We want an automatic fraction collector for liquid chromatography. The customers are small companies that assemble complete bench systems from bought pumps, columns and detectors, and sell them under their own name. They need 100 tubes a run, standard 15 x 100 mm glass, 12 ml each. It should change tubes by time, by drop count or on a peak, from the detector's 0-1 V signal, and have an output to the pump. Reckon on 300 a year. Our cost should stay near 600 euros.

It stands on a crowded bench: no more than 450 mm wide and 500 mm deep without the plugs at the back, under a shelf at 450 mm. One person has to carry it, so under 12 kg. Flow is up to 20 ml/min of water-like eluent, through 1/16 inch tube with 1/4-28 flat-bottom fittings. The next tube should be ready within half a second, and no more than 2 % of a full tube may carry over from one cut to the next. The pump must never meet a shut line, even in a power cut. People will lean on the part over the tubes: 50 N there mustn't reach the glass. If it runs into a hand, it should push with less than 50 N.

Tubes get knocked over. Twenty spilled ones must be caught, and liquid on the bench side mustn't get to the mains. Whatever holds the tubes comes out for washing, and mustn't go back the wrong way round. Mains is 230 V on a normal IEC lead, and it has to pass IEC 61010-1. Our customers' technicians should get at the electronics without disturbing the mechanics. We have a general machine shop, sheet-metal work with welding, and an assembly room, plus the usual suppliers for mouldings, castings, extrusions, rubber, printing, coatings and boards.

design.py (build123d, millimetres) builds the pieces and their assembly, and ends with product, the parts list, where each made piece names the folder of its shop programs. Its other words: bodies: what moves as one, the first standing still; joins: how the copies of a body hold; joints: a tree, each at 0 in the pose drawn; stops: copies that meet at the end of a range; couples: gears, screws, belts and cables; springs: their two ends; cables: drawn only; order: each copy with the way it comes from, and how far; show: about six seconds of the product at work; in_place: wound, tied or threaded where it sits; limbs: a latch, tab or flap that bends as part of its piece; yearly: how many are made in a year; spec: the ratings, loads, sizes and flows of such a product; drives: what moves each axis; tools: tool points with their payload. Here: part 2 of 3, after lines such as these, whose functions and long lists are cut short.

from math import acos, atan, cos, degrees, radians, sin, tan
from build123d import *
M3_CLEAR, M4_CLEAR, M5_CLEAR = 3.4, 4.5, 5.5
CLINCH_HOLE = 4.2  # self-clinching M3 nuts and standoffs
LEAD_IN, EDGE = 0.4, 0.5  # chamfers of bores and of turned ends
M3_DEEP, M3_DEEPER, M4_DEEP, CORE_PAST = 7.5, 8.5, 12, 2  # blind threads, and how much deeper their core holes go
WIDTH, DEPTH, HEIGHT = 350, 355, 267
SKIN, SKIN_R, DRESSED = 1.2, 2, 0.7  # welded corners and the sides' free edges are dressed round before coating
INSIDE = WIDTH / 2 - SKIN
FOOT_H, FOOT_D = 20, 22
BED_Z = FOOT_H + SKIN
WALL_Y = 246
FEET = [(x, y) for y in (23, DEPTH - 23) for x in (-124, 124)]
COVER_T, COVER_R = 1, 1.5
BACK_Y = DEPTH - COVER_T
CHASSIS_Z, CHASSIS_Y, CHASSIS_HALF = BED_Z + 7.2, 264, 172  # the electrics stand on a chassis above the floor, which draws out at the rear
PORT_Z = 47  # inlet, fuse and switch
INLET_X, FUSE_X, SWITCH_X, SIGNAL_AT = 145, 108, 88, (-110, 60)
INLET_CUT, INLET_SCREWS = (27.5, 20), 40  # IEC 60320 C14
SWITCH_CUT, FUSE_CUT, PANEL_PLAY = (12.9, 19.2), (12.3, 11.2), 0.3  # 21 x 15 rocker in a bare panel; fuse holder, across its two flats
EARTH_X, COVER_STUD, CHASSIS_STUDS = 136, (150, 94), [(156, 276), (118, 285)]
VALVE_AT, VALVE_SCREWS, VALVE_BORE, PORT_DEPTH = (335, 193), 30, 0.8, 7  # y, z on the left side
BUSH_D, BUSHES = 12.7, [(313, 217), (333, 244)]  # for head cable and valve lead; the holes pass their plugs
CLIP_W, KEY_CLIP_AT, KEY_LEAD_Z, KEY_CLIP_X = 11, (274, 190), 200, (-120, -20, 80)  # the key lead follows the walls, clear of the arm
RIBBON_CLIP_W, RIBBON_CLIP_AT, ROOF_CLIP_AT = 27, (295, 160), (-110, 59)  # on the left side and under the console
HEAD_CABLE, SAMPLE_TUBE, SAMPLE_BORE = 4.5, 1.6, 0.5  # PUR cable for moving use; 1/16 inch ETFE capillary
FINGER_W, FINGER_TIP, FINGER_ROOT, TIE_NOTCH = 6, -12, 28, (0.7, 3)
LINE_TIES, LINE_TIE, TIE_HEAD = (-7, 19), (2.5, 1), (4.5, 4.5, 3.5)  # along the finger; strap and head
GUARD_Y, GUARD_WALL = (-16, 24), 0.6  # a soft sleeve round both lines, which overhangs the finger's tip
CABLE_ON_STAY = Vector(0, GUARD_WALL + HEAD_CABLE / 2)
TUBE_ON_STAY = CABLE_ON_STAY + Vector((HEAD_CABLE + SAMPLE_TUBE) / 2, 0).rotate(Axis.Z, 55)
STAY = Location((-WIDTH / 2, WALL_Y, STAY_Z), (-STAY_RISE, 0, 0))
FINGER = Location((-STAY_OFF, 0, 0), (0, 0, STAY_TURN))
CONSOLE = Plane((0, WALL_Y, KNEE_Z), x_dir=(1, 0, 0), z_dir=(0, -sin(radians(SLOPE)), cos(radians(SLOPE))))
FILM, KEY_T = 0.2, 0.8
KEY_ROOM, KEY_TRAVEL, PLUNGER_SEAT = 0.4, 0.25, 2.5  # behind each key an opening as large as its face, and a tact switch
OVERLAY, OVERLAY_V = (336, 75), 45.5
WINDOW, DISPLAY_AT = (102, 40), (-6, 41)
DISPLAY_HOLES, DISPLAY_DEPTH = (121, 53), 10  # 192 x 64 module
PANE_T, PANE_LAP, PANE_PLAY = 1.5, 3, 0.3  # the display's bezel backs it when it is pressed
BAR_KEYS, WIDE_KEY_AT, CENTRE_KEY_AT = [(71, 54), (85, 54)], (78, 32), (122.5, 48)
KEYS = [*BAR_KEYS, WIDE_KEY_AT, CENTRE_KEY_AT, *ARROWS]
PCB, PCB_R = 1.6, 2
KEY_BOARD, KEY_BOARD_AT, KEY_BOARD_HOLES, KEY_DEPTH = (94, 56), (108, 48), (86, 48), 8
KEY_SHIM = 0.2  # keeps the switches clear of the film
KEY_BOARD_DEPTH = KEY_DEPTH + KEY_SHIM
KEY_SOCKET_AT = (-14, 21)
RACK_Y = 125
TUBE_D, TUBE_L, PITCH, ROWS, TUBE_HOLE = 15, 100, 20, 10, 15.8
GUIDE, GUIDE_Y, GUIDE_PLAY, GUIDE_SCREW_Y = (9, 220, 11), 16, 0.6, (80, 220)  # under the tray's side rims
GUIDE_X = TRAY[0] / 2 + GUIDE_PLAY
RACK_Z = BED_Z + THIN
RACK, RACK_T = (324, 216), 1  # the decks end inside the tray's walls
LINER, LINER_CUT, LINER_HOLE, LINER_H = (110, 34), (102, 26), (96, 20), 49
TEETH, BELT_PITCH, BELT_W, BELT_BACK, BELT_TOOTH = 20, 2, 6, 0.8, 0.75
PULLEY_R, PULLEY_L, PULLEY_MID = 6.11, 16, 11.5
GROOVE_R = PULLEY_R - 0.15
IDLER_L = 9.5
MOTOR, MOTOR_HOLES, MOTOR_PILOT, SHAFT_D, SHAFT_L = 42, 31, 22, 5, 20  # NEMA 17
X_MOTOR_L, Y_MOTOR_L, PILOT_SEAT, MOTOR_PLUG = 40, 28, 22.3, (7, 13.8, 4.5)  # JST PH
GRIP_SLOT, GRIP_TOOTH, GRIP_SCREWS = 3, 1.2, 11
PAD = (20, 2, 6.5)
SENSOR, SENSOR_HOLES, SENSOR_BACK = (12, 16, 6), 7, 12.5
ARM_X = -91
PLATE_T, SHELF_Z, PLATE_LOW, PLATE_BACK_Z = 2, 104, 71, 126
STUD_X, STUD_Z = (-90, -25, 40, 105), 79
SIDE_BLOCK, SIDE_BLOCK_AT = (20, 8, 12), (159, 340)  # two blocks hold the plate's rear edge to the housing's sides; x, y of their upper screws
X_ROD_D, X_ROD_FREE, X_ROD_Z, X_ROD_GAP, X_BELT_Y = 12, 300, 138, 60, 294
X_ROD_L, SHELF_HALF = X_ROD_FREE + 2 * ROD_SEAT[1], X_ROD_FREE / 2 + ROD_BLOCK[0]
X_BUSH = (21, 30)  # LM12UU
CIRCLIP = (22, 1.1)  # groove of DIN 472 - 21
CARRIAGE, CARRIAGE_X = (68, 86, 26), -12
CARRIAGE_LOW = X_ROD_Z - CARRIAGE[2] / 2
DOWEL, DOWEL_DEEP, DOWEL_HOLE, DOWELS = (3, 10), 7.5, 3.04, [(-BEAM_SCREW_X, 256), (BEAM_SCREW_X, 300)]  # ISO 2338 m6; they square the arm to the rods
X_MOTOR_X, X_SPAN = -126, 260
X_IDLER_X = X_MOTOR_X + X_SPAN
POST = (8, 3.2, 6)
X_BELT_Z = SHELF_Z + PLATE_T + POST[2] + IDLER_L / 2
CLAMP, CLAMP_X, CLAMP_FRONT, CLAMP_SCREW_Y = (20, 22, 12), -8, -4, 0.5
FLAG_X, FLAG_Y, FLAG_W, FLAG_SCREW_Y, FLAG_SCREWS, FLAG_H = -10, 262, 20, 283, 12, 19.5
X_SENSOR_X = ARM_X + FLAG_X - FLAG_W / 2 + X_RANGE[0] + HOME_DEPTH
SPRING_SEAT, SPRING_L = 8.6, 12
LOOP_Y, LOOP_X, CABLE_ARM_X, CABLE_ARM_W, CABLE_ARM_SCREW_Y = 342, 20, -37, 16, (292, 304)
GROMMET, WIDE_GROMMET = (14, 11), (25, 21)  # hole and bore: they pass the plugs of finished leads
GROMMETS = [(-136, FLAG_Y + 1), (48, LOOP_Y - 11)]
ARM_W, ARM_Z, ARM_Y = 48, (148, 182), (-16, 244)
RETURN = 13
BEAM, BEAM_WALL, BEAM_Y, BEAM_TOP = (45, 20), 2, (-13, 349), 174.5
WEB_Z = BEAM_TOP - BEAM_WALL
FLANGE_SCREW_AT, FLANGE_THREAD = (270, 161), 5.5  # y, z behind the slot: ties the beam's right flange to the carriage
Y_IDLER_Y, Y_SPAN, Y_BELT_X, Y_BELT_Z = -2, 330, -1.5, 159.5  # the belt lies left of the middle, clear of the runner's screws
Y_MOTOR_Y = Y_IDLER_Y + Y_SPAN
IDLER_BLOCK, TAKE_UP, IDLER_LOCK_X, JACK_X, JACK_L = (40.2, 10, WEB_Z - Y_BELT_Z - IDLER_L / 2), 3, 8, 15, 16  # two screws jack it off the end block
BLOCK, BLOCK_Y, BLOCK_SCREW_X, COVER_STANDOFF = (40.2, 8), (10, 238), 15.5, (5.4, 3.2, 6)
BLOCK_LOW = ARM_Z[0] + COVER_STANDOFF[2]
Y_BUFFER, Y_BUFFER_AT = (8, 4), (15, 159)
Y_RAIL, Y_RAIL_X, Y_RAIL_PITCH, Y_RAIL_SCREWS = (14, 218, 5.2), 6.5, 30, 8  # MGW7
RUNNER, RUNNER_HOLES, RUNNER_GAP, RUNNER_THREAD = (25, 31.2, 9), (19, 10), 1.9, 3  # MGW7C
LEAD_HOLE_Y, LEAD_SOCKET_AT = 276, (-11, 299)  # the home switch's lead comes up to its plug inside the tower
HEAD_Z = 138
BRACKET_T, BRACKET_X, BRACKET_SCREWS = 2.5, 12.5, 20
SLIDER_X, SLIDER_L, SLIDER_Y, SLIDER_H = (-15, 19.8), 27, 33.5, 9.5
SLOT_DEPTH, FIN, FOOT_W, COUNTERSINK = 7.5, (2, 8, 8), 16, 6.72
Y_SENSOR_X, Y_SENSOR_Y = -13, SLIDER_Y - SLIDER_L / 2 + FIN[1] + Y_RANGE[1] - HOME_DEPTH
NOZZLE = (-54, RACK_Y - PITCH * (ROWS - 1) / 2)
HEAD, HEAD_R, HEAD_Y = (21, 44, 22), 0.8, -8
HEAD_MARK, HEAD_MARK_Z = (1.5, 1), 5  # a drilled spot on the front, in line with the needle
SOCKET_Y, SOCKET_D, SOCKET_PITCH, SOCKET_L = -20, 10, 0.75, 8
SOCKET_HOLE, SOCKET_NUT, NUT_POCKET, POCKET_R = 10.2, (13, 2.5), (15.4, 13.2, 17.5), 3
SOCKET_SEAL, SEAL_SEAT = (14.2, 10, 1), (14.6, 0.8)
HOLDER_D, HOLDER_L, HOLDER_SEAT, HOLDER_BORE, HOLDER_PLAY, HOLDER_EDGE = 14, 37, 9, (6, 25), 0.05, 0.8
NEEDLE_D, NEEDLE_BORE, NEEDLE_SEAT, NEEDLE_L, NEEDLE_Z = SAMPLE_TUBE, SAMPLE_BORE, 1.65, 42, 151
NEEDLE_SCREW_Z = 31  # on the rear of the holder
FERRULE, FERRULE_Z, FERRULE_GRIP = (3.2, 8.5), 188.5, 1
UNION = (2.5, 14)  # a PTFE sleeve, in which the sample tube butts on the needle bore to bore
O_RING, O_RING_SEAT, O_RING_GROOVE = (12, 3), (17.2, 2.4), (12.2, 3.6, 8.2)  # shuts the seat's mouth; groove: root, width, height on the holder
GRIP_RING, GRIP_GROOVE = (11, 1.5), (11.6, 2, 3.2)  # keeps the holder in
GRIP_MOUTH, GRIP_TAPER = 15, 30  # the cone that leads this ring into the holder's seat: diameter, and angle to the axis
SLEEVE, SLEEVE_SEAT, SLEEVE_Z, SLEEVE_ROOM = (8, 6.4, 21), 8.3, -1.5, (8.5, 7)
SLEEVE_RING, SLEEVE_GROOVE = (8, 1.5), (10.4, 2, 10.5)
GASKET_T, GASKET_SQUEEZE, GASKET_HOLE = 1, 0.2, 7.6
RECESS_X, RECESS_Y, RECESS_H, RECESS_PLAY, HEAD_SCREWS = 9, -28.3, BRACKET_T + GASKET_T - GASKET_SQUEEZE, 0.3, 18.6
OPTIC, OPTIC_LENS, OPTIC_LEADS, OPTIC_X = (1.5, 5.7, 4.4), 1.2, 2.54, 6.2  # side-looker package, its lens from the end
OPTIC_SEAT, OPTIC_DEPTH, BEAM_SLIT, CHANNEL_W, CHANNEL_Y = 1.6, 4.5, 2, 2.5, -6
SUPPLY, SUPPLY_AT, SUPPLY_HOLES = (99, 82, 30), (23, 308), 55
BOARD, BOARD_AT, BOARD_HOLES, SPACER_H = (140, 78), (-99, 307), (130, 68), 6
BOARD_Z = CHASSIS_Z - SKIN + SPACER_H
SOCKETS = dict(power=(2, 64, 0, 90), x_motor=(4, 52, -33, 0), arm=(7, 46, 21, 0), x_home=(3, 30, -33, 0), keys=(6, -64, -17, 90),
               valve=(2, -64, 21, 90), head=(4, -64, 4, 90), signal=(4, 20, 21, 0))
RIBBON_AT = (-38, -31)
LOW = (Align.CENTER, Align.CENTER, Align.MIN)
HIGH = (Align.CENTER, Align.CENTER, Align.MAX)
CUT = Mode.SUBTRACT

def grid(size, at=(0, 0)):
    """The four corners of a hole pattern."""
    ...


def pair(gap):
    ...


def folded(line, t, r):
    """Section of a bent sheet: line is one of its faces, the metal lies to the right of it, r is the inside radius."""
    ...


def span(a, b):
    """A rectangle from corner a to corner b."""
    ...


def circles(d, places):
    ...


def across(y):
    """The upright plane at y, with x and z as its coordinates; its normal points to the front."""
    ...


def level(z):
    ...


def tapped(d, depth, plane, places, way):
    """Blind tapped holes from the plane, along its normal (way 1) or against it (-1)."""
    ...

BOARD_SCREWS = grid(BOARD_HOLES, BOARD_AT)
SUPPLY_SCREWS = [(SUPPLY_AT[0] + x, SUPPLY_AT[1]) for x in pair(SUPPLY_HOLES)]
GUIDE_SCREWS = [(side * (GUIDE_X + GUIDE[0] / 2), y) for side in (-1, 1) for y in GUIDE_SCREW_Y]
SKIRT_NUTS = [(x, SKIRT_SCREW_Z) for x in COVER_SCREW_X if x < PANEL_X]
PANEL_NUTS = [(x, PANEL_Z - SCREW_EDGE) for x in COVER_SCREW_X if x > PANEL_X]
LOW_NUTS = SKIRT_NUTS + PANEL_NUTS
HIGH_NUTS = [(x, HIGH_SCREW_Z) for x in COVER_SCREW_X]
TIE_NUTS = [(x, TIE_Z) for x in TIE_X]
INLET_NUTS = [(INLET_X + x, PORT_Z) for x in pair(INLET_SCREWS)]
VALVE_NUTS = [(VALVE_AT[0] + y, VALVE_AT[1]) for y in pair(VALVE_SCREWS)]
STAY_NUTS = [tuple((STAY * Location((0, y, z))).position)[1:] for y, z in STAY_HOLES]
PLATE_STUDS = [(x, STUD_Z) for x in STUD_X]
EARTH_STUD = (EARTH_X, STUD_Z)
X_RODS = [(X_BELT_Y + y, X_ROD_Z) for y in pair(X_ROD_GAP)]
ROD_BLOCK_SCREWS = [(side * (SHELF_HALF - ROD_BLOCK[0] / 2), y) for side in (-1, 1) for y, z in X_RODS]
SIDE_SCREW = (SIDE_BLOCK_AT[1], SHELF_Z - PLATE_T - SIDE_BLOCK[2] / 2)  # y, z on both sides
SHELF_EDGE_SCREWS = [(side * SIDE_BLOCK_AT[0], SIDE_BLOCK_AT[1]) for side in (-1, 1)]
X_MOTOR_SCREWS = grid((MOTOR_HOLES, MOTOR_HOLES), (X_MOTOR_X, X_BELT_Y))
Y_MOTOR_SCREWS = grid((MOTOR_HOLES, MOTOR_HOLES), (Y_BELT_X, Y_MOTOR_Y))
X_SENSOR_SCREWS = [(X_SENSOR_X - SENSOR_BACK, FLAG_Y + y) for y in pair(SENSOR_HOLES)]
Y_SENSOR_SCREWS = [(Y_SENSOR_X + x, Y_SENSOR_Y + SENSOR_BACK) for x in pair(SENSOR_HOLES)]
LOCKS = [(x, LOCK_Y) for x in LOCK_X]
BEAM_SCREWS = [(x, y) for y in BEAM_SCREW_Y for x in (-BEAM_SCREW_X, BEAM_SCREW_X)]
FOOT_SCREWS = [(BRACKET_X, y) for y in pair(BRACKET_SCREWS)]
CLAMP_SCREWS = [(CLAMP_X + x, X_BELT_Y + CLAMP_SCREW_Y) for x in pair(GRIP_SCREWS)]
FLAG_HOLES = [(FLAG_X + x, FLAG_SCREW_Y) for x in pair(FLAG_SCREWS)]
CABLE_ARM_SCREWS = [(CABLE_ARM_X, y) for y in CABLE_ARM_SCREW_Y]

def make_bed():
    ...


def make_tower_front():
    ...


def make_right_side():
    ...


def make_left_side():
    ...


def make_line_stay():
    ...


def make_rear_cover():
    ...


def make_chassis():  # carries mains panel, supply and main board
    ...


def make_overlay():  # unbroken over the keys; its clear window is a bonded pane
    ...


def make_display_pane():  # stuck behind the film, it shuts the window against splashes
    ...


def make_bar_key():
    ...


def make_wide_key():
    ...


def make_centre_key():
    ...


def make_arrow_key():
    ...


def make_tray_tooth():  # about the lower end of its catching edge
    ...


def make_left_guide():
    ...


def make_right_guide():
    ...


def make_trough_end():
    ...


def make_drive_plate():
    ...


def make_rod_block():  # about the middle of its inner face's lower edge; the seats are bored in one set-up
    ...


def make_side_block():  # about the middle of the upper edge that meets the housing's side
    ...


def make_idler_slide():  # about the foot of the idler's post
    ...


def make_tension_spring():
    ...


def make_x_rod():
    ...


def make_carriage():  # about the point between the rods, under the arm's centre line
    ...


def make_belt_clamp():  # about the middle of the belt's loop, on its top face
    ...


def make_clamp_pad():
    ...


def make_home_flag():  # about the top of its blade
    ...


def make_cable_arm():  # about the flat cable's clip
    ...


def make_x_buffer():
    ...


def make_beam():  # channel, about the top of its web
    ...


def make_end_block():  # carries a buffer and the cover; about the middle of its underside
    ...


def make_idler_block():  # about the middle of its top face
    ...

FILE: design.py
def make_arm_cover():  # about the middle of its top, at the bed's front edge
    x, low = ARM_W / 2, ARM_Z[0] - ARM_Z[1]
    with BuildPart() as p:
        with BuildSketch(across(ARM_Y[1])):
            add(folded([(RETURN - x, low), (-x, low), (-x, 0), (x, 0), (x, low)], COVER_T, COVER_R))
        extrude(amount=ARM_Y[1] - ARM_Y[0] - COVER_T)
        with BuildSketch(level(low)):
            add(circles(COVER_STANDOFF[0], [(-BLOCK_SCREW_X, y) for y in BLOCK_Y]))
        extrude(amount=COVER_T, mode=CUT)
    return p.part


def make_arm_nose():
    with BuildPart() as p:
        with BuildSketch(Plane.XZ) as s:
            Rectangle(ARM_W, ARM_Z[1] - ARM_Z[0], align=(Align.CENTER, Align.MAX))
            fillet(s.vertices().sort_by_distance((ARM_W, -ARM_W))[1:], COVER_T + COVER_R)
        extrude(amount=COVER_T)
        fillet(p.faces().sort_by(Axis.Y)[0].edges(), DRESSED)
    return p.part


def make_idler_plate():  # shuts the cover's underside below the front idler; about the arm's centre line, at the bed's front edge
    with BuildPart() as p:
        with BuildSketch():
            add(span((RETURN - ARM_W / 2, ARM_Y[0] + COVER_T), (ARM_W / 2 - COVER_T, BLOCK_Y[0] + BLOCK[1] / 2)))
        extrude(amount=COVER_T)
    return p.part


# ======== Head: about the needle, on the block's underside

def head_recess(play):
    """Outline of the recess under the head, less play."""
    with BuildSketch() as s:
        add(span((-HEAD[0] / 2, RECESS_Y + play), (RECESS_X - play, HEAD_Y + HEAD[1] / 2)))
        fillet(s.vertices().sort_by_distance((RECESS_X, RECESS_Y))[0], POCKET_R)
    return s.sketch


def make_head_bracket():
    arm_x, slider_y = ARM_X - NOZZLE[0], SLIDER_Y - NOZZLE[1]
    with BuildPart() as p:
        with BuildSketch() as s:
            add(head_recess(RECESS_PLAY))
            add(span((arm_x + SLIDER_X[1] - FOOT_W, slider_y - SLIDER_L / 2), (0, HEAD_Y + HEAD[1] / 2)))
            fillet(s.vertices().group_by(Axis.X)[0], HEAD_R)
            Circle(SLEEVE_ROOM[0] / 2, mode=CUT)
            add(circles(M3_CLEAR, [(0, y) for y in pair(HEAD_SCREWS)] + [(arm_x + x, slider_y + y) for x, y in FOOT_SCREWS]), mode=CUT)
        extrude(amount=BRACKET_T)
    return p.part


def make_head_gasket():  # grips the glass sleeve, and shuts the optics' seats, their leads' channels and the socket's pocket
    with BuildPart() as p:
        with BuildSketch():
            add(head_recess(RECESS_PLAY))
            Circle(GASKET_HOLE / 2, mode=CUT)
            add(circles(M3_CLEAR, [(0, y) for y in pair(HEAD_SCREWS)]), mode=CUT)
        extrude(amount=GASKET_T)
    return p.part


def make_head_block():
    with BuildPart() as p:
        with BuildSketch():
            with Locations((0, HEAD_Y)):
                RectangleRounded(HEAD[0], HEAD[1], HEAD_R)
        extrude(amount=HEAD[2])
        with BuildSketch(level(HEAD[2])):
            Circle(HOLDER_D / 2)
        extrude(amount=-HOLDER_SEAT, mode=CUT)
        with BuildSketch(level(HEAD[2])):
            Circle(O_RING_SEAT[0] / 2)
        extrude(amount=-O_RING_SEAT[1], mode=CUT)
        with Locations((0, 0, HEAD[2] - O_RING_SEAT[1])):
            Cone(HOLDER_D / 2, GRIP_MOUTH / 2, (GRIP_MOUTH - HOLDER_D) / 2 / tan(radians(GRIP_TAPER)), align=HIGH, mode=CUT)
        chamfer(p.edges().group_by(Axis.Z)[-1], LEAD_IN)
        with BuildSketch(level(HEAD[2])):
            add(circles(SEAL_SEAT[0], [(0, SOCKET_Y)]))
        extrude(amount=-SEAL_SEAT[1], mode=CUT)
        with BuildSketch(across(HEAD_Y - HEAD[1] / 2)):
            add(circles(HEAD_MARK[0], [(0, HEAD_MARK_Z)]))
        extrude(amount=-HEAD_MARK[1], mode=CUT)
        with BuildSketch():
            add(head_recess(0))
        extrude(amount=RECESS_H, mode=CUT)
        with Locations((0, 0, SLEEVE_GROOVE[2])):  # closed groove of the sleeve's ring
            Cylinder(SLEEVE_GROOVE[0] / 2, SLEEVE_GROOVE[1], mode=CUT)
        with BuildSketch():  # for the glass sleeve and the socket
            Circle(SLEEVE_SEAT / 2)
            add(circles(SOCKET_HOLE, [(0, SOCKET_Y)]))
        extrude(amount=HEAD[2], mode=CUT)
        with BuildSketch():  # keeps the socket's nut from turning
            with Locations((0, SOCKET_Y)):
                RectangleRounded(*NUT_POCKET[:2], POCKET_R)
        extrude(amount=NUT_POCKET[2], mode=CUT)
        with BuildSketch(level(RECESS_H)):  # seats of the infrared pair, channels for their leads, and the slit that keys their lenses
            for width, y0, y1 in ((OPTIC_SEAT, CHANNEL_Y, OPTIC_LENS), (CHANNEL_W, SOCKET_Y, CHANNEL_Y)):
                with Locations(*((x, (y0 + y1) / 2) for x in (-OPTIC_X, OPTIC_X))):
                    SlotCenterToCenter(y1 - y0, width, rotation=90)
            Rectangle(2 * OPTIC_X, BEAM_SLIT)
        extrude(amount=OPTIC_DEPTH, mode=CUT)
        add(tapped(3, M3_DEEPER, level(RECESS_H), [(0, y) for y in pair(HEAD_SCREWS)], 1), mode=CUT)
    return p.part


def make_nozzle_holder():  # a slip fit that pulls out by hand for cleaning, with the needle and with both O-rings in their grooves
    with BuildPart() as p:
        Cylinder((HOLDER_D - HOLDER_PLAY) / 2, HOLDER_L, align=LOW)
        chamfer(p.edges().filter_by(GeomType.CIRCLE), HOLDER_EDGE)
        for root, width, z in (O_RING_GROOVE, GRIP_GROOVE):
            with Locations((0, 0, z - width / 2)):
                add(ring(HOLDER_D + 1, root, width), mode=CUT)
        for bore, deep in (HOLDER_BORE, SLEEVE_ROOM):
            Cylinder(bore / 2, deep, align=LOW, mode=CUT)
        Cylinder(NEEDLE_SEAT / 2, HOLDER_L, align=LOW, mode=CUT)
        with BuildSketch(Plane.XZ):  # M3 grub screw
            add(circles(3, [(0, NEEDLE_SCREW_Z)]))
        extrude(amount=-HOLDER_D, mode=CUT)
    return p.part


def make_needle():
    with BuildPart() as p:
        Cylinder(NEEDLE_D / 2, NEEDLE_L, align=LOW)
        Cylinder(NEEDLE_BORE / 2, NEEDLE_L, align=LOW, mode=CUT)
    return p.part


# ======== Boards

def board(size, holes):
    with BuildPart() as p:
        with BuildSketch():
            RectangleRounded(*size, PCB_R)
            add(circles(3.2, grid(holes)), mode=CUT)
        extrude(amount=PCB)
    return p.part


def make_main_board():
    return board(BOARD, BOARD_HOLES)


def make_key_board():
    return board(KEY_BOARD, KEY_BOARD_HOLES)


# ======== Bought parts

VALVE_PORTS = [Plane((0, 0, 22)), Plane((-11, 0, 11), z_dir=(-1, 0, 0)), Plane((11, 0, 11), z_dir=(1, 0, 0))]  # from the column, to waste, to the needle


def ring(outer, inner, length):
    with BuildPart() as p:
        Cylinder(outer / 2, length, align=LOW)
        Cylinder(inner / 2, length, align=LOW, mode=CUT)
    return p.part


def turned(*profile):
    """A solid of revolution about z from (radius, z) corners."""
    with BuildPart() as p:
        with BuildSketch(Plane.XZ):
            Polygon(*profile, align=None)
        revolve(axis=Axis.Z)
    return p.part


def screw(kind, d, length):
    """ISO 7045 pan, ISO 7380 button, ISO 4762 cap or ultra-low head screw."""
    across_head, high, edge = {("pan", 3): (5.6, 2.4, 1.3), ("pan", 4): (8, 3.1, 1.7), ("button", 3): (5.7, 1.65, 1.4), ("low", 3): (6, 0.8, 0.3),
                               ("cap", 3): (5.5, 3, 0.3), ("cap", 4): (7, 4, 0.4), ("cap", 5): (8.5, 5, 0.5)}[kind, d]
    with BuildPart() as p:
        Cylinder(across_head / 2, high, align=LOW)
        fillet(p.edges().group_by(Axis.Z)[-1], edge)
        Cylinder(d / 2, length, align=HIGH)
        chamfer(p.edges().group_by(Axis.Z)[0], 0.12 * d)
        with BuildSketch(level(high)):
            if kind == "pan":
                Rectangle(0.9 * d, 0.22 * d)
                Rectangle(0.22 * d, 0.9 * d)
            else:
                RegularPolygon({3: 1.25, 4: 1.5, 5: 2}[d] if kind == "cap" else 1, 6, major_radius=False)
        extrude(amount=-0.55 * high, mode=CUT)
    return p.part


def sunk_screw(length):
    """ISO 10642 M3, its head's face on z = 0."""
    with BuildPart() as p:
        add(turned((0, 0), (COUNTERSINK / 2, 0), (1.5, 1.5 - COUNTERSINK / 2), (1.5, 0.36 - length), (1.14, -length), (0, -length)))
        with BuildSketch():
            RegularPolygon(1, 6, major_radius=False)
        extrude(amount=-1.1, mode=CUT)
    return p.part


def make_dowel():
    r = DOWEL[0] / 2
    return turned((0, 0), (r - 0.3, 0), (r, 0.3), (r, DOWEL[1] - 0.3), (r - 0.3, DOWEL[1]), (0, DOWEL[1]))


def grub_screw(length):
    with BuildPart() as p:
        Cylinder(1.5, length, align=HIGH)
        chamfer(p.edges().group_by(Axis.Z)[0], 0.36)
        with BuildSketch():
            RegularPolygon(0.75, 6, major_radius=False)
        extrude(amount=-1.5, mode=CUT)
    return p.part


def nut(d, flats, high):
    with BuildPart() as p:
        with BuildSketch():
            RegularPolygon(flats / 2, 6, major_radius=False)
            Circle(d / 2, mode=CUT)
        extrude(amount=high)
    return p.part


def make_clinch_nut():
    return turned((1.5, -0.9), (CLINCH_HOLE / 2, -0.9), (CLINCH_HOLE / 2, 0), (3.15, 0), (3.15, 1.5), (1.5, 1.5))


def make_stud():
    return turned((0, 0), (2, 0), (2, 9.5), (1.5, 10), (0, 10))


def make_foot():
    with BuildPart() as p:
        Cone(FOOT_D / 2 - 1, FOOT_D / 2, FOOT_H, align=HIGH)
        fillet(p.edges().group_by(Axis.Z)[0], 2)
        Cylinder(2, 11, align=HIGH, mode=CUT)  # M4 insert
    return p.part


def make_test_tube():
    with BuildPart() as p:
        for r, mode in ((TUBE_D / 2, Mode.ADD), (TUBE_D / 2 - 0.8, CUT)):
            with BuildSketch(Plane.XZ):
                with BuildLine():
                    CenterArc((0, TUBE_D / 2), r, -90, 90)
                    Polyline((r, TUBE_D / 2), (r, TUBE_L), (0, TUBE_L), (0, TUBE_D / 2 - r))
                make_face()
            revolve(axis=Axis.Z, mode=mode)
    return p.part


def make_handle_liner():  # z = 0 is the wall's outer face
    with BuildPart() as p:
        with BuildSketch():
            RectangleRounded(*LINER, 12)
        extrude(amount=2.5)
        fillet(p.edges().group_by(Axis.Z)[-1], 1.5)
        with BuildSketch():
            RectangleRounded(*LINER_CUT, 8)
        extrude(amount=-RACK_T)
        with BuildSketch(level(-RACK_T)):  # the lip that snaps behind the wall
            RectangleRounded(LINER_CUT[0] + 1.6, LINER_CUT[1] + 1.6, 8.8)
        extrude(amount=-1.5)
        with BuildSketch():
            RectangleRounded(*LINER_HOLE, 6)
        extrude(amount=3, both=True, mode=CUT)
        fillet(p.faces().sort_by(Axis.Z)[-1].inner_wires()[0].edges(), 1.5)
    return p.part


def stator(length):  # NEMA 17, its face on z = 0, its socket toward +x
    with BuildPart() as p:
        for top, high, corner in ((0, 8, 4), (-8, length - 17, 6), (9 - length, 9, 4)):
            with BuildSketch(level(top)) as s:
                Rectangle(MOTOR, MOTOR)
                chamfer(s.vertices(), corner)
            extrude(amount=-high)
        Cylinder(MOTOR_PILOT / 2, 2, align=LOW)
        with Locations((MOTOR / 2 + 2.5, 0, 4.5 - length)):
            Box(5, 16, 8)
            Box(5, *MOTOR_PLUG[1:], mode=CUT)
        with Locations((0, 0, -7)):
            Cylinder(13, length - 14, align=HIGH, mode=CUT)
        with Locations((0, 0, 2)):
            Cylinder(SHAFT_D / 2 + 0.03, length, align=HIGH, mode=CUT)
        with Locations(*grid((MOTOR_HOLES, MOTOR_HOLES))):
            Cylinder(1.5, 5, align=HIGH, mode=CUT)
    return p.part


def make_motor_plug():  # about the floor of the motor's socket
    with BuildPart() as p:
        Box(*MOTOR_PLUG, align=(Align.MIN, Align.CENTER, Align.CENTER))
    return p.part


def rotor(length):
    with BuildPart() as p:
        with Locations((0, 0, SHAFT_L)):
            Cylinder(SHAFT_D / 2, SHAFT_L + length - 3, align=HIGH)
        chamfer(p.edges().group_by(Axis.Z)[-1], 0.4)
        with Locations((0, 0, -7.1)):
            Cylinder(12.85, length - 14.2, align=HIGH)
        with Locations((SHAFT_D / 2, 0, SHAFT_L)):  # flat
            Box(1, SHAFT_D, SHAFT_L - 3, align=HIGH, mode=CUT)
    return p.part


def toothed_rim():
    with BuildSketch() as s:
        Circle(PULLEY_R)
        with PolarLocations(GROOVE_R, TEETH, 180 / TEETH):
            Circle(GRIP_TOOTH / 2, mode=CUT)
    return s.sketch


def make_pulley():  # z = 0 is the end of its hub
    with BuildPart() as p:
        Cylinder(8, PULLEY_MID - 3.5, align=LOW)
        extrude(toothed_rim(), PULLEY_L)
        with Locations((0, 0, PULLEY_L)):
            Cylinder(8, 1, align=HIGH)
        Cylinder(SHAFT_D / 2 + 0.01, PULLEY_L, align=LOW, mode=CUT)
        for plane in (Plane.YZ, Plane.XZ):
            with BuildSketch(plane):
                add(circles(3, [(0, 4)]))
            extrude(amount=8, mode=CUT)
    return p.part


def make_idler_wheel():
    with BuildPart() as p:
        extrude(toothed_rim(), 4.25, both=True)
        with Locations((0, 0, -3.875), (0, 0, 3.875)):
            Cylinder(9, 0.75)
        Cylinder(2.53, IDLER_L, mode=CUT)
        Cylinder(3.55, 6.2, mode=CUT)
    return p.part


def make_idler_race():
    return turned((1.52, -IDLER_L / 2), (2.5, -IDLER_L / 2), (2.5, -3.05), (3.5, -3.05), (3.5, 3.05), (2.5, 3.05), (2.5, IDLER_L / 2), (1.52, IDLER_L / 2))


def belt(centres):  # drawn without its teeth
    with BuildPart() as p:
        with BuildSketch():
            SlotCenterToCenter(centres, 2 * (PULLEY_R + BELT_BACK))
            SlotCenterToCenter(centres, 2 * PULLEY_R, mode=CUT)
        extrude(amount=BELT_W / 2, both=True)
    return p.part


def make_circlip():
    r = CIRCLIP[0] / 2
    with BuildPart() as p:
        with BuildSketch():
            Circle(r)
            with Locations((0.4, 0)):
                Circle(r - 2, mode=CUT)
            with PolarLocations(r - 2.3, 2, -22, 88):
                Circle(1.9)
                Circle(1, mode=CUT)
            with Locations((r - 1, 0)):
                Rectangle(6, 3, mode=CUT)
        extrude(amount=1)
    return p.part


def rail_section(play):  # it hangs from z = 0
    with BuildSketch() as s:
        add(span((-Y_RAIL[0] / 2 - play, 0), (Y_RAIL[0] / 2 + play, -Y_RAIL[2] - play)))
        add(circles(1.6 - 2 * play, [(x, 1.7 - Y_RAIL[2]) for x in pair(Y_RAIL[0])]), mode=CUT)  # raceways
    return s.sketch


def make_y_rail():
    with BuildPart() as p:
        with BuildSketch(Plane.XZ):
            add(rail_section(0))
        extrude(amount=Y_RAIL[1] / 2, both=True)
        with GridLocations(0, Y_RAIL_PITCH, 1, Y_RAIL_SCREWS):
            Cylinder(1.5, Y_RAIL[2], align=HIGH, mode=CUT)
    return p.part


def make_y_runner():  # on the rail's origin
    with BuildPart() as p:
        with BuildSketch(Plane.XZ):
            add(span((-RUNNER[0] / 2, -RUNNER_GAP), (RUNNER[0] / 2, -RUNNER[2])))
            add(rail_section(0.02), mode=CUT)
        extrude(amount=RUNNER[1] / 2, both=True)
        with BuildSketch(level(-RUNNER[2])):
            add(circles(3, grid(RUNNER_HOLES)))
        extrude(amount=RUNNER_THREAD, mode=CUT)
    return p.part


def make_y_buffer():  # z = 0 is its adhesive face
    return turned((0, 0), (Y_BUFFER[0] / 2, 0), (3.35, -Y_BUFFER[1]), (0, -Y_BUFFER[1]))


def make_home_switch():  # its mouth at y = 0, its body toward +y
    with BuildPart() as p:
        with BuildSketch():
            add(span((-SENSOR[0] / 2, 0), (SENSOR[0] / 2, SENSOR[1])))
            add(span((-2.5, 0), (2.5, 8)), mode=CUT)
            add(circles(3, [(x, SENSOR_BACK) for x in pair(SENSOR_HOLES)]), mode=CUT)
        extrude(amount=SENSOR[2])
    return p.part


def flat_clip(width):
    with BuildPart() as p:
        Box(12, width + 3, 4, align=LOW)
        with Locations((0, 0, 2)):
            Box(12, width, 1.3, mode=CUT)
    return p.part


def grommet(hole, bore):
    r = hole / 2
    return turned((bore / 2, 1.5), (r + 1.5, 1.5), (r + 2, 0), (r, 0), (r, -PLATE_T), (r + 0.8, -PLATE_T), (r, -PLATE_T - 1.5), (bore / 2, -PLATE_T - 1.5))


def make_round_socket():
    return turned((0, -SOCKET_L - 2), (3.5, -SOCKET_L - 2), (3.5, -SOCKET_L), (SOCKET_D / 2, -SOCKET_L), (SOCKET_D / 2, 0), (6.5, 0), (6.5, 1.2), (5.6, 1.2), (5.6, 10),
                  (SOCKET_D / 2, 10), (SOCKET_D / 2, 14), (3.6, 14), (3.6, 4), (0, 4))


def make_round_plug():  # on the socket's origin
    with BuildPart() as p:
        add(turned((0, 4.2), (3.5, 4.2), (3.5, 14), (SOCKET_D / 2, 14), (SOCKET_D / 2, 10.2), (6.2, 10.2), (6.2, 11.6), (5.9, 11.9), (5.9, 14.2), (6.2, 14.5), (6.2, 16),
                   (5.3, 16.4), (5.3, 20), (3.9, 29), (3.4, 29), (3.4, 33.5), (2.3, 33.5), (2.3, 26), (0, 26)))
        with BuildSketch(level(11.9)):  # knurl of the coupling ring
            with PolarLocations(6.05, 24):
                Circle(0.4)
        extrude(amount=2.3, mode=CUT)
        with BuildSketch(across(0)):  # cable clamp
            with Locations((0, 31.7)):
                SlotOverall(12, 3.6)
        extrude(amount=1.5, both=True)
        with BuildSketch(across(0)):
            add(circles(2.8, [(-4.3, 31.7), (4.3, 31.7)]))
        extrude(amount=2.6)
        with Locations((0, 0, 26)):
            Cylinder(2.3, 8, align=LOW, mode=CUT)
    return p.part


def o_ring(bore, cord):
    with BuildPart() as p:
        Torus((bore + cord) / 2, cord / 2)
    return p.part


def make_ferrule():  # crimped below on the needle, and above on the sleeve, over needle and sample tube
    r, tube = FERRULE[0] / 2, UNION[0] / 2
    return turned((NEEDLE_D / 2, 0), (tube, 0), (r, FERRULE_GRIP), (r, FERRULE[1]), (tube, FERRULE[1]), (tube, FERRULE_GRIP), (NEEDLE_D / 2, FERRULE_GRIP))


def make_optic():  # side-looking infrared part, about its lens, which faces +x; leads toward -y
    with BuildPart() as p:
        with Locations((0, OPTIC_LENS - OPTIC[1] / 2, 0)):
            Box(*OPTIC)
        with Locations(Plane.YZ):
            Cylinder(0.75, OPTIC[0], align=LOW)
        fillet(p.edges().group_by(Axis.X)[-1], 0.6)
        with Locations(*((0, OPTIC_LENS - OPTIC[1] - 2, z) for z in pair(OPTIC_LEADS))):
            Box(0.4, 4, 0.4)
    return p.part


def make_valve():  # z = 0 is the side's outer face: body and coil stand outside, the coil toward +y
    with BuildPart() as p:
        with BuildSketch():
            SlotOverall(VALVE_SCREWS + 8, 20)
            add(circles(M3_CLEAR, [(x, 0) for x in pair(VALVE_SCREWS)]), mode=CUT)
        extrude(amount=1.5)
        Box(22, 22, 22, align=LOW)
        with BuildSketch(across(11)):
            add(circles(19, [(0, 11)]))
        extrude(amount=-27)
        for port in VALVE_PORTS:  # 1/4-28 flat-bottom
            with Locations(port):
                Cylinder(3.175, PORT_DEPTH, align=HIGH, mode=CUT)
                Cylinder(VALVE_BORE / 2, 11.6, align=HIGH, mode=CUT)
    return p.part


def make_fitting():  # the tube runs through to the port's floor
    return turned((SAMPLE_TUBE / 2, -PORT_DEPTH), (3.175, -PORT_DEPTH), (3.175, 2), (4.5, 2), (4.5, 10), (SAMPLE_TUBE / 2, 10))


def make_cable_bush():  # split: it is shut round the finished lead, and snaps into the side
    r = BUSH_D / 2
    return turned((2.3, 5), (r + 0.6, 5), (r + 1.2, 0), (r, 0), (r, -SKIN), (r + 0.5, -SKIN), (r - 0.5, -6), (2.3, -6))


def make_display():  # z = 0 is the front of its board
    with BuildPart() as p:
        with BuildSketch():
            Rectangle(130, 65)
            add(circles(3.2, grid(DISPLAY_HOLES)), mode=CUT)
        extrude(amount=-PCB)
        Box(113, 50, DISPLAY_DEPTH - SKIN - 0.6, align=LOW)
    return p.part


def make_tact_switch():
    with BuildPart() as p:
        Box(6, 6, 3.5, align=LOW)
        with Locations((0, 0, PLUNGER_SEAT - KEY_TRAVEL)):
            Cylinder(2.15, KEY_DEPTH, align=LOW, mode=CUT)
    return p.part


def make_plunger():
    return turned((0, PLUNGER_SEAT), (1.75, PLUNGER_SEAT + 0.3), (1.75, KEY_DEPTH), (0, KEY_DEPTH))


def make_supply():  # its terminals toward +x
    with BuildPart() as p:
        Box(*SUPPLY, align=LOW)
        with Locations((SUPPLY[0] / 2, 0, 8)):
            Box(28, SUPPLY[1] - 2, SUPPLY[2], align=LOW, mode=CUT)
        with Locations((SUPPLY[0] / 2 - 7, 0, 8)):
            Box(12, 50, 10, align=LOW)
        with Locations((SUPPLY[0] / 2 - 7, 0, 18)), GridLocations(0, 9.5, 1, 5):
            Cylinder(3.5, 2, align=LOW)
        with Locations((-7, 0, SUPPLY[2])), GridLocations(9, 0, 8, 1):  # vents
            Box(4, 64, 1, align=HIGH, mode=CUT)
        with Locations(*((x, 0) for x in pair(SUPPLY_HOLES))):
            Cylinder(1.5, 6, align=LOW, mode=CUT)
    return p.part


def make_inlet():
    with BuildPart() as p:
        with BuildSketch():
            RectangleRounded(INLET_SCREWS + 9, 22.5, 6)
            add(circles(M3_CLEAR, [(x, 0) for x in pair(INLET_SCREWS)]), mode=CUT)
        extrude(amount=3)
        with BuildSketch():
            RectangleRounded(INLET_CUT[0] - 0.4, INLET_CUT[1] - 0.4, 2)
        extrude(amount=-16)
        with BuildSketch(level(3)) as s:
            Rectangle(24.5, 16.5)
            chamfer(s.vertices().group_by(Axis.Y)[-1], 4.5)
        extrude(amount=-17, mode=CUT)
        with Locations((-7, -2, -24), (7, -2, -24), (0, 2, -24)):
            Box(2, 4, 23, align=LOW)
    return p.part


def make_fuse_holder():
    with BuildPart() as p:
        add(turned((0, -28), (1.5, -28), (1.5, -22), (5, -22), (5, -10), (6, -10), (6, 0), (7.5, 0), (7.5, 3), (5.5, 3), (5.5, 8), (0, 8)))
        with Locations(*((x, 0) for x in pair(FUSE_CUT[1] - PANEL_PLAY + 2))):  # flats
            Box(2, 12, 10, align=HIGH, mode=CUT)
    return p.part


def make_mains_switch():
    with BuildPart() as p:
        Box(21, 15, 2, align=LOW)
        Box(SWITCH_CUT[1] - PANEL_PLAY, SWITCH_CUT[0] - PANEL_PLAY, 11, align=HIGH)
        with Locations((-3.5, 0, -11), (3.5, 0, -11)):
            Box(0.8, 4.8, 6.1, align=HIGH)
        with BuildSketch(Plane.XZ):
            Polygon((-8.3, 2), (8.3, 2), (8.3, 5.1), (0, 3.1), (-8.3, 3.1), align=None)
        extrude(amount=5, both=True)
        with BuildSketch(Plane.XZ):  # clips
            x = (SWITCH_CUT[1] - PANEL_PLAY) / 2
            Polygon((-x, -7), (x, -7), (x + 0.75, -SKIN), (-x - 0.75, -SKIN), align=None)
        extrude(amount=3, both=True)
    return p.part


def make_earth_lug():
    with BuildPart() as p:
        with BuildSketch():
            Circle(4)
            add(span((-2, 0), (2, -14)))
            Circle(2.15, mode=CUT)
        extrude(amount=LUG_T)
    return p.part


def make_toothed_washer():
    with BuildPart() as p:
        with BuildSketch():
            Circle(4)
            Circle(2.15, mode=CUT)
            with PolarLocations(4, 8):
                Rectangle(1.8, 1.2, mode=CUT)
        extrude(amount=0.5)
    return p.part


def girth(rounds, grown):
    """The outline of a band drawn tight round circles, each a centre and a radius, counter-clockwise."""
    with BuildSketch() as s:
        corners = []
        for (a, ra), (b, rb) in zip(rounds, rounds[1:] + rounds[:1]):
            out = (b - a).normalized().rotate(Axis.Z, -degrees(acos((ra - rb) / (b - a).length)))
            corners += [a + out * (ra + grown), b + out * (rb + grown)]
            add(circles(2 * (ra + grown), [a]))
        Polygon(*corners, align=None)
    return s.sketch


def make_line_guard():  # on the finger's origin
    lines = [(CABLE_ON_STAY, HEAD_CABLE / 2), (TUBE_ON_STAY, SAMPLE_TUBE / 2)]
    with BuildPart() as p:
        with BuildSketch(across(GUARD_Y[1])):
            add(girth(lines, GUARD_WALL))
            add(girth(lines, 0), mode=CUT)
        extrude(amount=GUARD_Y[1] - GUARD_Y[0])
    return p.part

def make_line_tie():  # drawn tight round guard and finger, its head underneath
    x, r = FINGER_W / 2 - TIE_NOTCH[0], 0.3
    rounds = [(Vector(-x, r - PLATE_T), r), (Vector(x, r - PLATE_T), r), (CABLE_ON_STAY, HEAD_CABLE / 2 + GUARD_WALL),
              (TUBE_ON_STAY, SAMPLE_TUBE / 2 + GUARD_WALL), (CABLE_ON_STAY, HEAD_CABLE / 2 + GUARD_WALL)]
    with BuildPart() as p:
        with BuildSketch(Plane.XZ):
            add(girth(rounds, LINE_TIE[1]))
            add(girth(rounds, 0), mode=CUT)
        extrude(amount=LINE_TIE[0] / 2, both=True)
        with Locations((0, 0, -PLATE_T)):
            Box(*TIE_HEAD, align=HIGH)
    return p.part


def header(length, width, high):  # shrouded and keyed
    with BuildPart() as p:
        Box(length, width, high, align=LOW)
        with Locations((0, 0, 2)):
            Box(length - 1.7, width - 1.7, high, align=LOW, mode=CUT)
        with Locations((0, -width / 2, 2)):
            Box(2, 2, high, align=LOW, mode=CUT)
    return p.part


def plug(length, width, high):  # on its header's origin
    with BuildPart() as p:
        with Locations((0, 0, 2)):
            Box(length - 1.7, width - 1.65, high + 1, align=LOW)
        with Locations((0, 1 - width / 2, 2)):
            Box(1.8, 2, high - 2, align=LOW)
    return p.part


def xh(ways):
    return 2.5 * ways + 2.4, 5.75, 7


IDC = (33, 8.9, 9)


# ======== Places

X, Y, Z = Vector(1, 0, 0), Vector(0, 1, 0), Vector(0, 0, 1)


def at(origin, up=Z, x=None):
    """A place whose z points along up."""
    return Plane(origin, z_dir=up, x_dir=x or (Y if abs(up.X) > 0.5 else X)).location


def on_console(place, depth=0, turn=0):
    return CONSOLE.location * Location((*place, depth), (0, 0, turn))


def behind_console(place, depth):
    return on_console(place, -depth) * Rotation(180, 0, 0)


def on_board(name):
    ways, x, y, turn = SOCKETS[name]
    return Location((BOARD_AT[0] + x, BOARD_AT[1] + y, BOARD_Z + PCB), (0, 0, turn))


def sockets_of(ways):
    return [on_board(name) for name, socket in SOCKETS.items() if socket[0] == ways]


ARM = Location((ARM_X, 0, 0))
HEAD_AT = Location((*NOZZLE, HEAD_Z))
RACK_AT = Location((0, RACK_Y, RACK_Z))
X_MOTOR_AT = Location((X_MOTOR_X, X_BELT_Y, SHELF_Z - PLATE_T))
Y_BELT_AT = ARM_X + Y_BELT_X
Y_MOTOR_AT = at((Y_BELT_AT, Y_MOTOR_Y, BEAM_TOP), -Z, -X)
PULLEYS = [at((X_MOTOR_X, X_BELT_Y, X_BELT_Z - PULLEY_MID)), at((Y_BELT_AT, Y_MOTOR_Y, Y_BELT_Z + PULLEY_MID), -Z, Y)]
MOTOR_PLUGS = [place * Location((MOTOR / 2, 0, 4.5 - length)) for place, length in ((X_MOTOR_AT, X_MOTOR_L), (Y_MOTOR_AT, Y_MOTOR_L))]
IDLERS = [at((X_IDLER_X, X_BELT_Y, X_BELT_Z)), at((Y_BELT_AT, Y_IDLER_Y, Y_BELT_Z))]
VALVE = at((-WIDTH / 2, *VALVE_AT), -X, -Y)
LEAD_SOCKET = ARM * at((*LEAD_SOCKET_AT, BEAM_TOP + xh(3)[1] / 2), X, -Y)
RAIL_AT = ARM * at((Y_RAIL_X, 0, WEB_Z))
HOLDER_AT = HEAD_AT * at((0, 0, HEAD[2] - HOLDER_SEAT))
HEAD_SOCKET = HEAD_AT * Location((0, SOCKET_Y, HEAD[2]))
RIBBON_SOCKET = Location((BOARD_AT[0] + RIBBON_AT[0], BOARD_AT[1] + RIBBON_AT[1], BOARD_Z + PCB))
DISPLAY_PADS = behind_console((DISPLAY_AT[0] - 30, DISPLAY_AT[1] + 29), DISPLAY_DEPTH + PCB)
KEY_SOCKET = behind_console((KEY_BOARD_AT[0] + KEY_SOCKET_AT[0], KEY_BOARD_AT[1] + KEY_SOCKET_AT[1]), KEY_BOARD_DEPTH + PCB)
WALL_IN, PANEL_IN = WALL_Y + SKIN, BACK_Y - SKIN
EARTHS = [*(at((x, y, CHASSIS_Z)) for x, y in CHASSIS_STUDS), at((EARTH_X, WALL_IN, STUD_Z), Y, -X), at((COVER_STUD[0], BACK_Y, COVER_STUD[1]), -Y)]
LUG_T, LUGS = 0.8, [(180,), (-90, 180), (30, -30), (-90,)]  # the turn of each lug on each earth stud
PAD_OUT = PULLEY_R + BELT_BACK + PAD[1]

if __name__ == "__main__":
    clinch_nut, stud, foot, tube, liner = make_clinch_nut(), make_stud(), make_foot(), make_test_tube(), make_handle_liner()
    pan_6, pan_8, pan_m4, cap_18, cap_m4, cap_m5 = screw("pan", 3, 6), screw("pan", 3, 8), screw("pan", 4, 8), screw("cap", 3, 18), screw("cap", 4, 12), screw("cap", 5, 12)
    button_6, button_8, button_10, button_12, button_25 = (screw("button", 3, length) for length in (6, 8, 10, 12, 25))
    sunk_12, grub_5, grub_8, jack_screw, dowel = sunk_screw(12), grub_screw(5), grub_screw(8), grub_screw(JACK_L), make_dowel()
    nut_m4, socket_nut, washer_m4, toothed_washer, shim = nut(4, 7, 3.2), nut(SOCKET_D, *SOCKET_NUT), ring(9, 4.3, 0.8), make_toothed_washer(), ring(6, 3.05, KEY_SHIM)
    spacer, standoff_8, standoff_10 = (ring(CLINCH_HOLE, 3, length) for length in (SPACER_H, KEY_DEPTH, DISPLAY_DEPTH))
    bar_key, arrow_key, tact_switch, trough_end, cover_standoff = make_bar_key(), make_arrow_key(), make_tact_switch(), make_trough_end(), ring(*COVER_STANDOFF)
    x_rod, rod_block, x_buffer, y_buffer, end_block, pad = make_x_rod(), make_rod_block(), make_x_buffer(), make_y_buffer(), make_end_block(), make_clamp_pad()
    x_bush, circlip, motor_plug, cable_bush = ring(X_BUSH[0], X_ROD_D + 0.04, X_BUSH[1]), make_circlip(), make_motor_plug(), make_cable_bush()
    pulley, idler_wheel, idler_race, home_switch = make_pulley(), make_idler_wheel(), make_idler_race(), make_home_switch()
    round_socket, optic, fitting, lug, tooth = make_round_socket(), make_optic(), make_fitting(), make_earth_lug(), make_tray_tooth()
    clip, ribbon_clip, small_grommet, line_tie, side_block = flat_clip(CLIP_W), flat_clip(RIBBON_CLIP_W), grommet(*GROMMET), make_line_tie(), make_side_block()
    plunger, headers, plugs = make_plunger(), {n: header(*xh(n)) for n in (2, 3, 4, 6, 7)}, {n: plug(*xh(n)) for n in (2, 3, 4, 6, 7)}
    assembly = Compound(children=[
        Location() * make_bed(),  # Bed-1
        Location() * make_tower_front(),  # Tower front-1
        Location((-WIDTH / 2, 0, 0)) * make_left_side(),  # Left side-1
        Location((INSIDE, 0, 0)) * make_right_side(),  # Right side-1
        Location((0, DEPTH, 0)) * make_rear_cover(),  # Rear cover-1
        Location() * make_chassis(),  # Chassis-1
        *[at((x, PANEL_IN - SKIN, z), -Y) * clinch_nut for x, z in SKIRT_NUTS],  # Clinch nut
        *[at((x, PANEL_IN, z), -Y) * clinch_nut for x, z in PANEL_NUTS + INLET_NUTS + HIGH_NUTS],  # Clinch nut
        *[at((-INSIDE, y, z), X) * clinch_nut for y, z in VALVE_NUTS + STAY_NUTS],  # Clinch nut
        *[at((x, BACK_Y - PLATE_T, z), -Y) * clinch_nut for x, z in TIE_NUTS],  # Clinch nut
        *[at((x, y, SHELF_Z - PLATE_T), -Z) * clinch_nut for x, y in LOCKS],  # Clinch nut
        at((X_IDLER_X, X_BELT_Y, SHELF_Z), -Z) * clinch_nut,  # Clinch nut-17
        *[at((x, y, BED_Z), -Z) * stud for x, y in FEET],  # Stud
        *[at((x, WALL_Y, z), Y) * stud for x, z in [*PLATE_STUDS, EARTH_STUD]],  # Stud
        *[at((x, y, CHASSIS_Z - SKIN)) * stud for x, y in CHASSIS_STUDS],  # Stud
        at((COVER_STUD[0], DEPTH, COVER_STUD[1]), -Y) * stud,  # Stud-12
        *[at((x, y, FOOT_H)) * foot for x, y in FEET],  # Foot
        *[at((x, DEPTH, z), Y) * pan_6 for x, z in LOW_NUTS + HIGH_NUTS + TIE_NUTS],  # Cover screw
        at((-GUIDE_X, GUIDE_Y, BED_Z)) * make_left_guide(),  # Left guide-1
        at((GUIDE_X, GUIDE_Y, BED_Z)) * make_right_guide(),  # Right guide-1
        *[at((x, y, FOOT_H), -Z) * pan_m4 for x, y in GUIDE_SCREWS],  # Bed screw

        on_console((0, OVERLAY_V)) * make_overlay(),  # Overlay-1
        on_console(DISPLAY_AT, -PANE_T) * make_display_pane(),  # Display pane-1
        *[on_console(place, FILM) * bar_key for place in BAR_KEYS],  # Bar key
        on_console(WIDE_KEY_AT, FILM) * make_wide_key(),  # Wide key-1
        on_console(CENTRE_KEY_AT, FILM) * make_centre_key(),  # Centre key-1
        *[on_console(CENTRE_KEY_AT, FILM, 90 * k) * arrow_key for k in range(4)],  # Arrow key
        *[behind_console(place, 0) * standoff_10 for place in grid(DISPLAY_HOLES, DISPLAY_AT)],  # Display standoff
        *[behind_console(place, 0) * standoff_8 for place in grid(KEY_BOARD_HOLES, KEY_BOARD_AT)],  # Short standoff
        on_console(DISPLAY_AT, -DISPLAY_DEPTH) * make_display(),  # Display-1
        *[behind_console(place, KEY_DEPTH) * shim for place in grid(KEY_BOARD_HOLES, KEY_BOARD_AT)],  # Key shim
        on_console(KEY_BOARD_AT, -KEY_BOARD_DEPTH - PCB) * make_key_board(),  # Key board-1
        *[on_console(place, -KEY_BOARD_DEPTH) * tact_switch for place in KEYS],  # Tact switch
        *[on_console(place, -KEY_BOARD_DEPTH) * plunger for place in KEYS],  # Plunger
        *[behind_console(place, DISPLAY_DEPTH + PCB) * pan_6 for place in grid(DISPLAY_HOLES, DISPLAY_AT)],  # Console screw
        *[behind_console(place, KEY_BOARD_DEPTH + PCB) * pan_6 for place in grid(KEY_BOARD_HOLES, KEY_BOARD_AT)],  # Console screw

        at((*SUPPLY_AT, CHASSIS_Z)) * make_supply(),  # Power supply-1
        at((*BOARD_AT, BOARD_Z)) * make_main_board(),  # Main board-1
        *[at((x, y, CHASSIS_Z - SKIN)) * spacer for x, y in BOARD_SCREWS],  # Board spacer
        *[at((x, y, BOARD_Z + PCB)) * pan_6 for x, y in BOARD_SCREWS],  # Board screw
        *[at((x, y, CHASSIS_Z - SKIN), -Z) * pan_6 for x, y in SUPPLY_SCREWS],  # Floor screw
        *[place * headers[2] for place in sockets_of(2)],  # Header 2
        *[place * headers[3] for place in sockets_of(3)],  # Header 3
        *[place * headers[4] for place in sockets_of(4)],  # Header 4
        *[place * headers[6] for place in sockets_of(6) + [KEY_SOCKET]],  # Header 6
        *[place * headers[7] for place in sockets_of(7)],  # Header 7
        RIBBON_SOCKET * header(*IDC),  # Header 20-1
        *[place * plugs[2] for place in sockets_of(2)],  # Plug 2
        *[place * plugs[3] for place in sockets_of(3) + [LEAD_SOCKET]],  # Plug 3
        *[place * plugs[4] for place in sockets_of(4)],  # Plug 4
        *[place * plugs[6] for place in sockets_of(6) + [KEY_SOCKET]],  # Plug 6
        *[place * plugs[7] for place in sockets_of(7)],  # Plug 7
        RIBBON_SOCKET * plug(*IDC),  # Plug 20-1
        at((INLET_X, BACK_Y, PORT_Z), Y, -X) * make_inlet(),  # Mains inlet-1
        *[at((x, BACK_Y + 3, z), Y) * pan_8 for x, z in INLET_NUTS],  # Inlet screw
        at((FUSE_X, BACK_Y, PORT_Z), Y) * make_fuse_holder(),  # Fuse holder-1
        at((FUSE_X, PANEL_IN, PORT_Z), -Y, Z) * nut(12, 18, 6),  # Panel nut-1
        at((SWITCH_X, BACK_Y, PORT_Z), Y, Z) * make_mains_switch(),  # Mains switch-1
        at((SIGNAL_AT[0], DEPTH, SIGNAL_AT[1]), Y) * round_socket,  # Signal socket-1
        at((SIGNAL_AT[0], BACK_Y, SIGNAL_AT[1]), -Y) * socket_nut,  # Socket nut-1
        *[place * Location((0, 0, LUG_T * k), (0, 0, turn)) * lug for place, turns in zip(EARTHS, LUGS) for k, turn in enumerate(turns)],  # Earth lug
        *[place * at((0, 0, LUG_T * len(turns))) * toothed_washer for place, turns in zip(EARTHS, LUGS)],  # Toothed washer
        *[place * at((0, 0, LUG_T * len(turns) + 0.5)) * nut_m4 for place, turns in zip(EARTHS, LUGS)],  # Earth nut
        *[at((-WIDTH / 2, y, z), -X) * cable_bush for y, z in BUSHES],  # Cable bush
        STAY * make_line_stay(),  # Line stay-1
        *[at((-WIDTH / 2 - PLATE_T, y, z), -X) * pan_6 for y, z in STAY_NUTS],  # Stay screw
        STAY * FINGER * make_line_guard(),  # Line guard-1
        *[STAY * FINGER * at(Y * y) * line_tie for y in LINE_TIES],  # Line tie
        VALVE * make_valve(),  # Valve-1
        *[VALVE * at((x, 0, 1.5)) * pan_6 for x in pair(VALVE_SCREWS)],  # Valve screw
        *[VALVE * port.location * fitting for port in VALVE_PORTS],  # Tube fitting

        Location() * make_drive_plate(),  # Drive plate-1
        *[at((x, WALL_IN + PLATE_T, STUD_Z), Y) * washer_m4 for x in STUD_X],  # Plate washer
        *[at((x, WALL_IN + PLATE_T + 0.8, STUD_Z), Y) * nut_m4 for x in STUD_X],  # Plate nut
        *[at((side * INSIDE, SIDE_BLOCK_AT[1], SHELF_Z - PLATE_T), Z, X * -side) * side_block for side in (-1, 1)],  # Side block
        *[at((side * WIDTH / 2, *SIDE_SCREW), X * side) * pan_8 for side in (-1, 1)],  # Side screw
        *[at((x, y, SHELF_Z)) * pan_8 for x, y in SHELF_EDGE_SCREWS],  # Side screw
        *[at((side * X_ROD_FREE / 2, X_BELT_Y, SHELF_Z), Z, X * side) * rod_block for side in (-1, 1)],  # Rod block
        *[at((x, y, SHELF_Z - PLATE_T), -Z) * cap_m4 for x, y in ROD_BLOCK_SCREWS],  # Shelf screw
        *[at((-X_ROD_L / 2, y, z), X) * x_rod for y, z in X_RODS],  # X rod
        *[at((side * SHELF_HALF, y, z), X * side) * cap_m5 for side in (-1, 1) for y, z in X_RODS],  # Rod screw
        *[at((side * X_ROD_FREE / 2, *X_RODS[0]), X * -side) * x_buffer for side in (-1, 1)],  # X buffer
        X_MOTOR_AT * stator(X_MOTOR_L),  # X stator-1
        X_MOTOR_AT * rotor(X_MOTOR_L),  # X rotor-1
        *[at((x, y, SHELF_Z)) * button_6 for x, y in X_MOTOR_SCREWS],  # Motor screw
        *[place * motor_plug for place in MOTOR_PLUGS],  # Motor plug
        *[place * pulley for place in PULLEYS],  # Pulley
        *[place * at(way * reach + Z * 4, way) * grub_5 for place in PULLEYS for way, reach in ((X, SHAFT_D / 2 + 4.5), (-Y, SHAFT_D / 2 + 5))],  # Pulley screw
        at((X_IDLER_X, X_BELT_Y, SHELF_Z)) * make_idler_slide(),  # Idler slide-1
        at((X_IDLER_X, X_BELT_Y, SHELF_Z + PLATE_T)) * ring(*POST),  # Idler post-1
        *[at((x, y, SHELF_Z + PLATE_T)) * pan_6 for x, y in LOCKS],  # Lock screw
        at((SHELF_HALF - SPRING_L, X_BELT_Y, X_BELT_Z), X) * make_tension_spring(),  # Tension spring-1
        at((SHELF_HALF, X_BELT_Y, X_BELT_Z), X) * screw("pan", 4, 20),  # Guide screw-1
        *[place * idler_wheel for place in IDLERS],  # Idler wheel
        *[place * idler_race for place in IDLERS],  # Idler race
        IDLERS[0] * at(Z * IDLER_L / 2) * screw("button", 3, 20),  # Post screw-1
        IDLERS[1] * at(Z * -IDLER_L / 2, -Z) * screw("low", 3, 16),  # Idler screw-1
        at((X_MOTOR_X + X_SPAN / 2, X_BELT_Y, X_BELT_Z)) * belt(X_SPAN),  # X belt-1
        at((X_SENSOR_X, FLAG_Y, SHELF_Z), Z, Y) * home_switch,  # Home switch-1
        *[at((x, y, SHELF_Z - PLATE_T), -Z) * button_6 for x, y in X_SENSOR_SCREWS],  # Switch screw
        at((LOOP_X, LOOP_Y, SHELF_Z)) * clip,  # Cable clip-1
        at((*GROMMETS[0], SHELF_Z)) * small_grommet,  # Grommet-1
        at((*GROMMETS[1], SHELF_Z)) * grommet(*WIDE_GROMMET),  # Wide grommet-1

        ARM * at((0, X_BELT_Y, X_ROD_Z)) * make_carriage(),  # Carriage-1
        *[ARM * at((CARRIAGE_X, y, z), X * side) * x_bush for side in (-1, 1) for y, z in X_RODS],  # X bushing
        *[ARM * at((CARRIAGE_X + side * (X_BUSH[1] + 0.05), y, z), X * side) * circlip for side in (-1, 1) for y, z in X_RODS],  # Circlip
        ARM * at((CLAMP_X, X_BELT_Y, CARRIAGE_LOW)) * make_belt_clamp(),  # Belt clamp-1
        *[ARM * at((x, y, CARRIAGE_LOW - CLAMP[2]), -Z) * cap_18 for x, y in CLAMP_SCREWS],  # Clamp screw
        ARM * at((CLAMP_X, X_BELT_Y + PAD_OUT, X_BELT_Z), -Y) * pad,  # Clamp pad-1
        *[ARM * at((CLAMP_X + x, X_BELT_Y + PAD_OUT + 8, X_BELT_Z), Y) * grub_8 for x in pair(GRIP_SCREWS)],  # Belt screw
        ARM * at((FLAG_X, FLAG_Y, CARRIAGE_LOW)) * make_home_flag(),  # Home flag-1
        *[ARM * at((x, y, CARRIAGE_LOW - COVER_T), -Z) * pan_6 for x, y in FLAG_HOLES],  # Carriage screw
        ARM * at((CABLE_ARM_X, LOOP_Y, CARRIAGE_LOW + CARRIAGE[2])) * make_cable_arm(),  # Cable arm-1
        *[ARM * at((x, y, CARRIAGE_LOW + CARRIAGE[2] + COVER_T)) * pan_6 for x, y in CABLE_ARM_SCREWS],  # Carriage screw
        ARM * at((CABLE_ARM_X, LOOP_Y, CARRIAGE_LOW + CARRIAGE[2] + COVER_T)) * clip,  # Cable clip-2
        at((-INSIDE, *KEY_CLIP_AT), X, Z) * clip,  # Cable clip-3
        *[at((x, WALL_IN, KEY_LEAD_Z), Y) * clip for x in KEY_CLIP_X],  # Cable clip
        *[place * ribbon_clip for place in (at((-INSIDE, *RIBBON_CLIP_AT), X, Z), behind_console(ROOF_CLIP_AT, SKIN))],  # Ribbon clip

        ARM * at((0, 0, BEAM_TOP)) * make_beam(),  # Beam-1
        *[ARM * at((x, y, BEAM_TOP)) * cap_m4 for x, y in BEAM_SCREWS],  # Beam screw
        ARM * at((BEAM[0] / 2, *FLANGE_SCREW_AT), X) * pan_6,  # Flange screw-1
        *[ARM * at((x, y, WEB_Z - DOWEL_DEEP)) * dowel for x, y in DOWELS],  # Dowel
        Y_MOTOR_AT * stator(Y_MOTOR_L),  # Y stator-1
        Y_MOTOR_AT * Rotation(0, 0, 90) * rotor(Y_MOTOR_L),  # Y rotor-1
        *[ARM * at((x, y, WEB_Z), -Z) * button_6 for x, y in Y_MOTOR_SCREWS],  # Motor screw
        ARM * at((0, Y_IDLER_Y, WEB_Z)) * make_idler_block(),  # Idler block-1
        *[ARM * at((x, BLOCK_Y[0] - BLOCK[1] / 2 - JACK_L, WEB_Z - IDLER_BLOCK[2] / 2), -Y) * jack_screw for x in (-JACK_X, JACK_X)],  # Jack screw
        ARM * at((Y_BELT_X, Y_IDLER_Y + Y_SPAN / 2, Y_BELT_Z), Z, Y) * belt(Y_SPAN),  # Y belt-1
        ARM * at((Y_SENSOR_X, Y_SENSOR_Y, WEB_Z - SENSOR[2])) * home_switch,  # Home switch-2
        *[ARM * at((x, y, BEAM_TOP)) * button_6 for x, y in Y_SENSOR_SCREWS],  # Switch screw
        ARM * at((0, LEAD_HOLE_Y, BEAM_TOP)) * small_grommet,  # Grommet-2
        LEAD_SOCKET * headers[3],  # Lead socket-1
        *[ARM * at((0, y, BLOCK_LOW)) * end_block for y in BLOCK_Y],  # End block
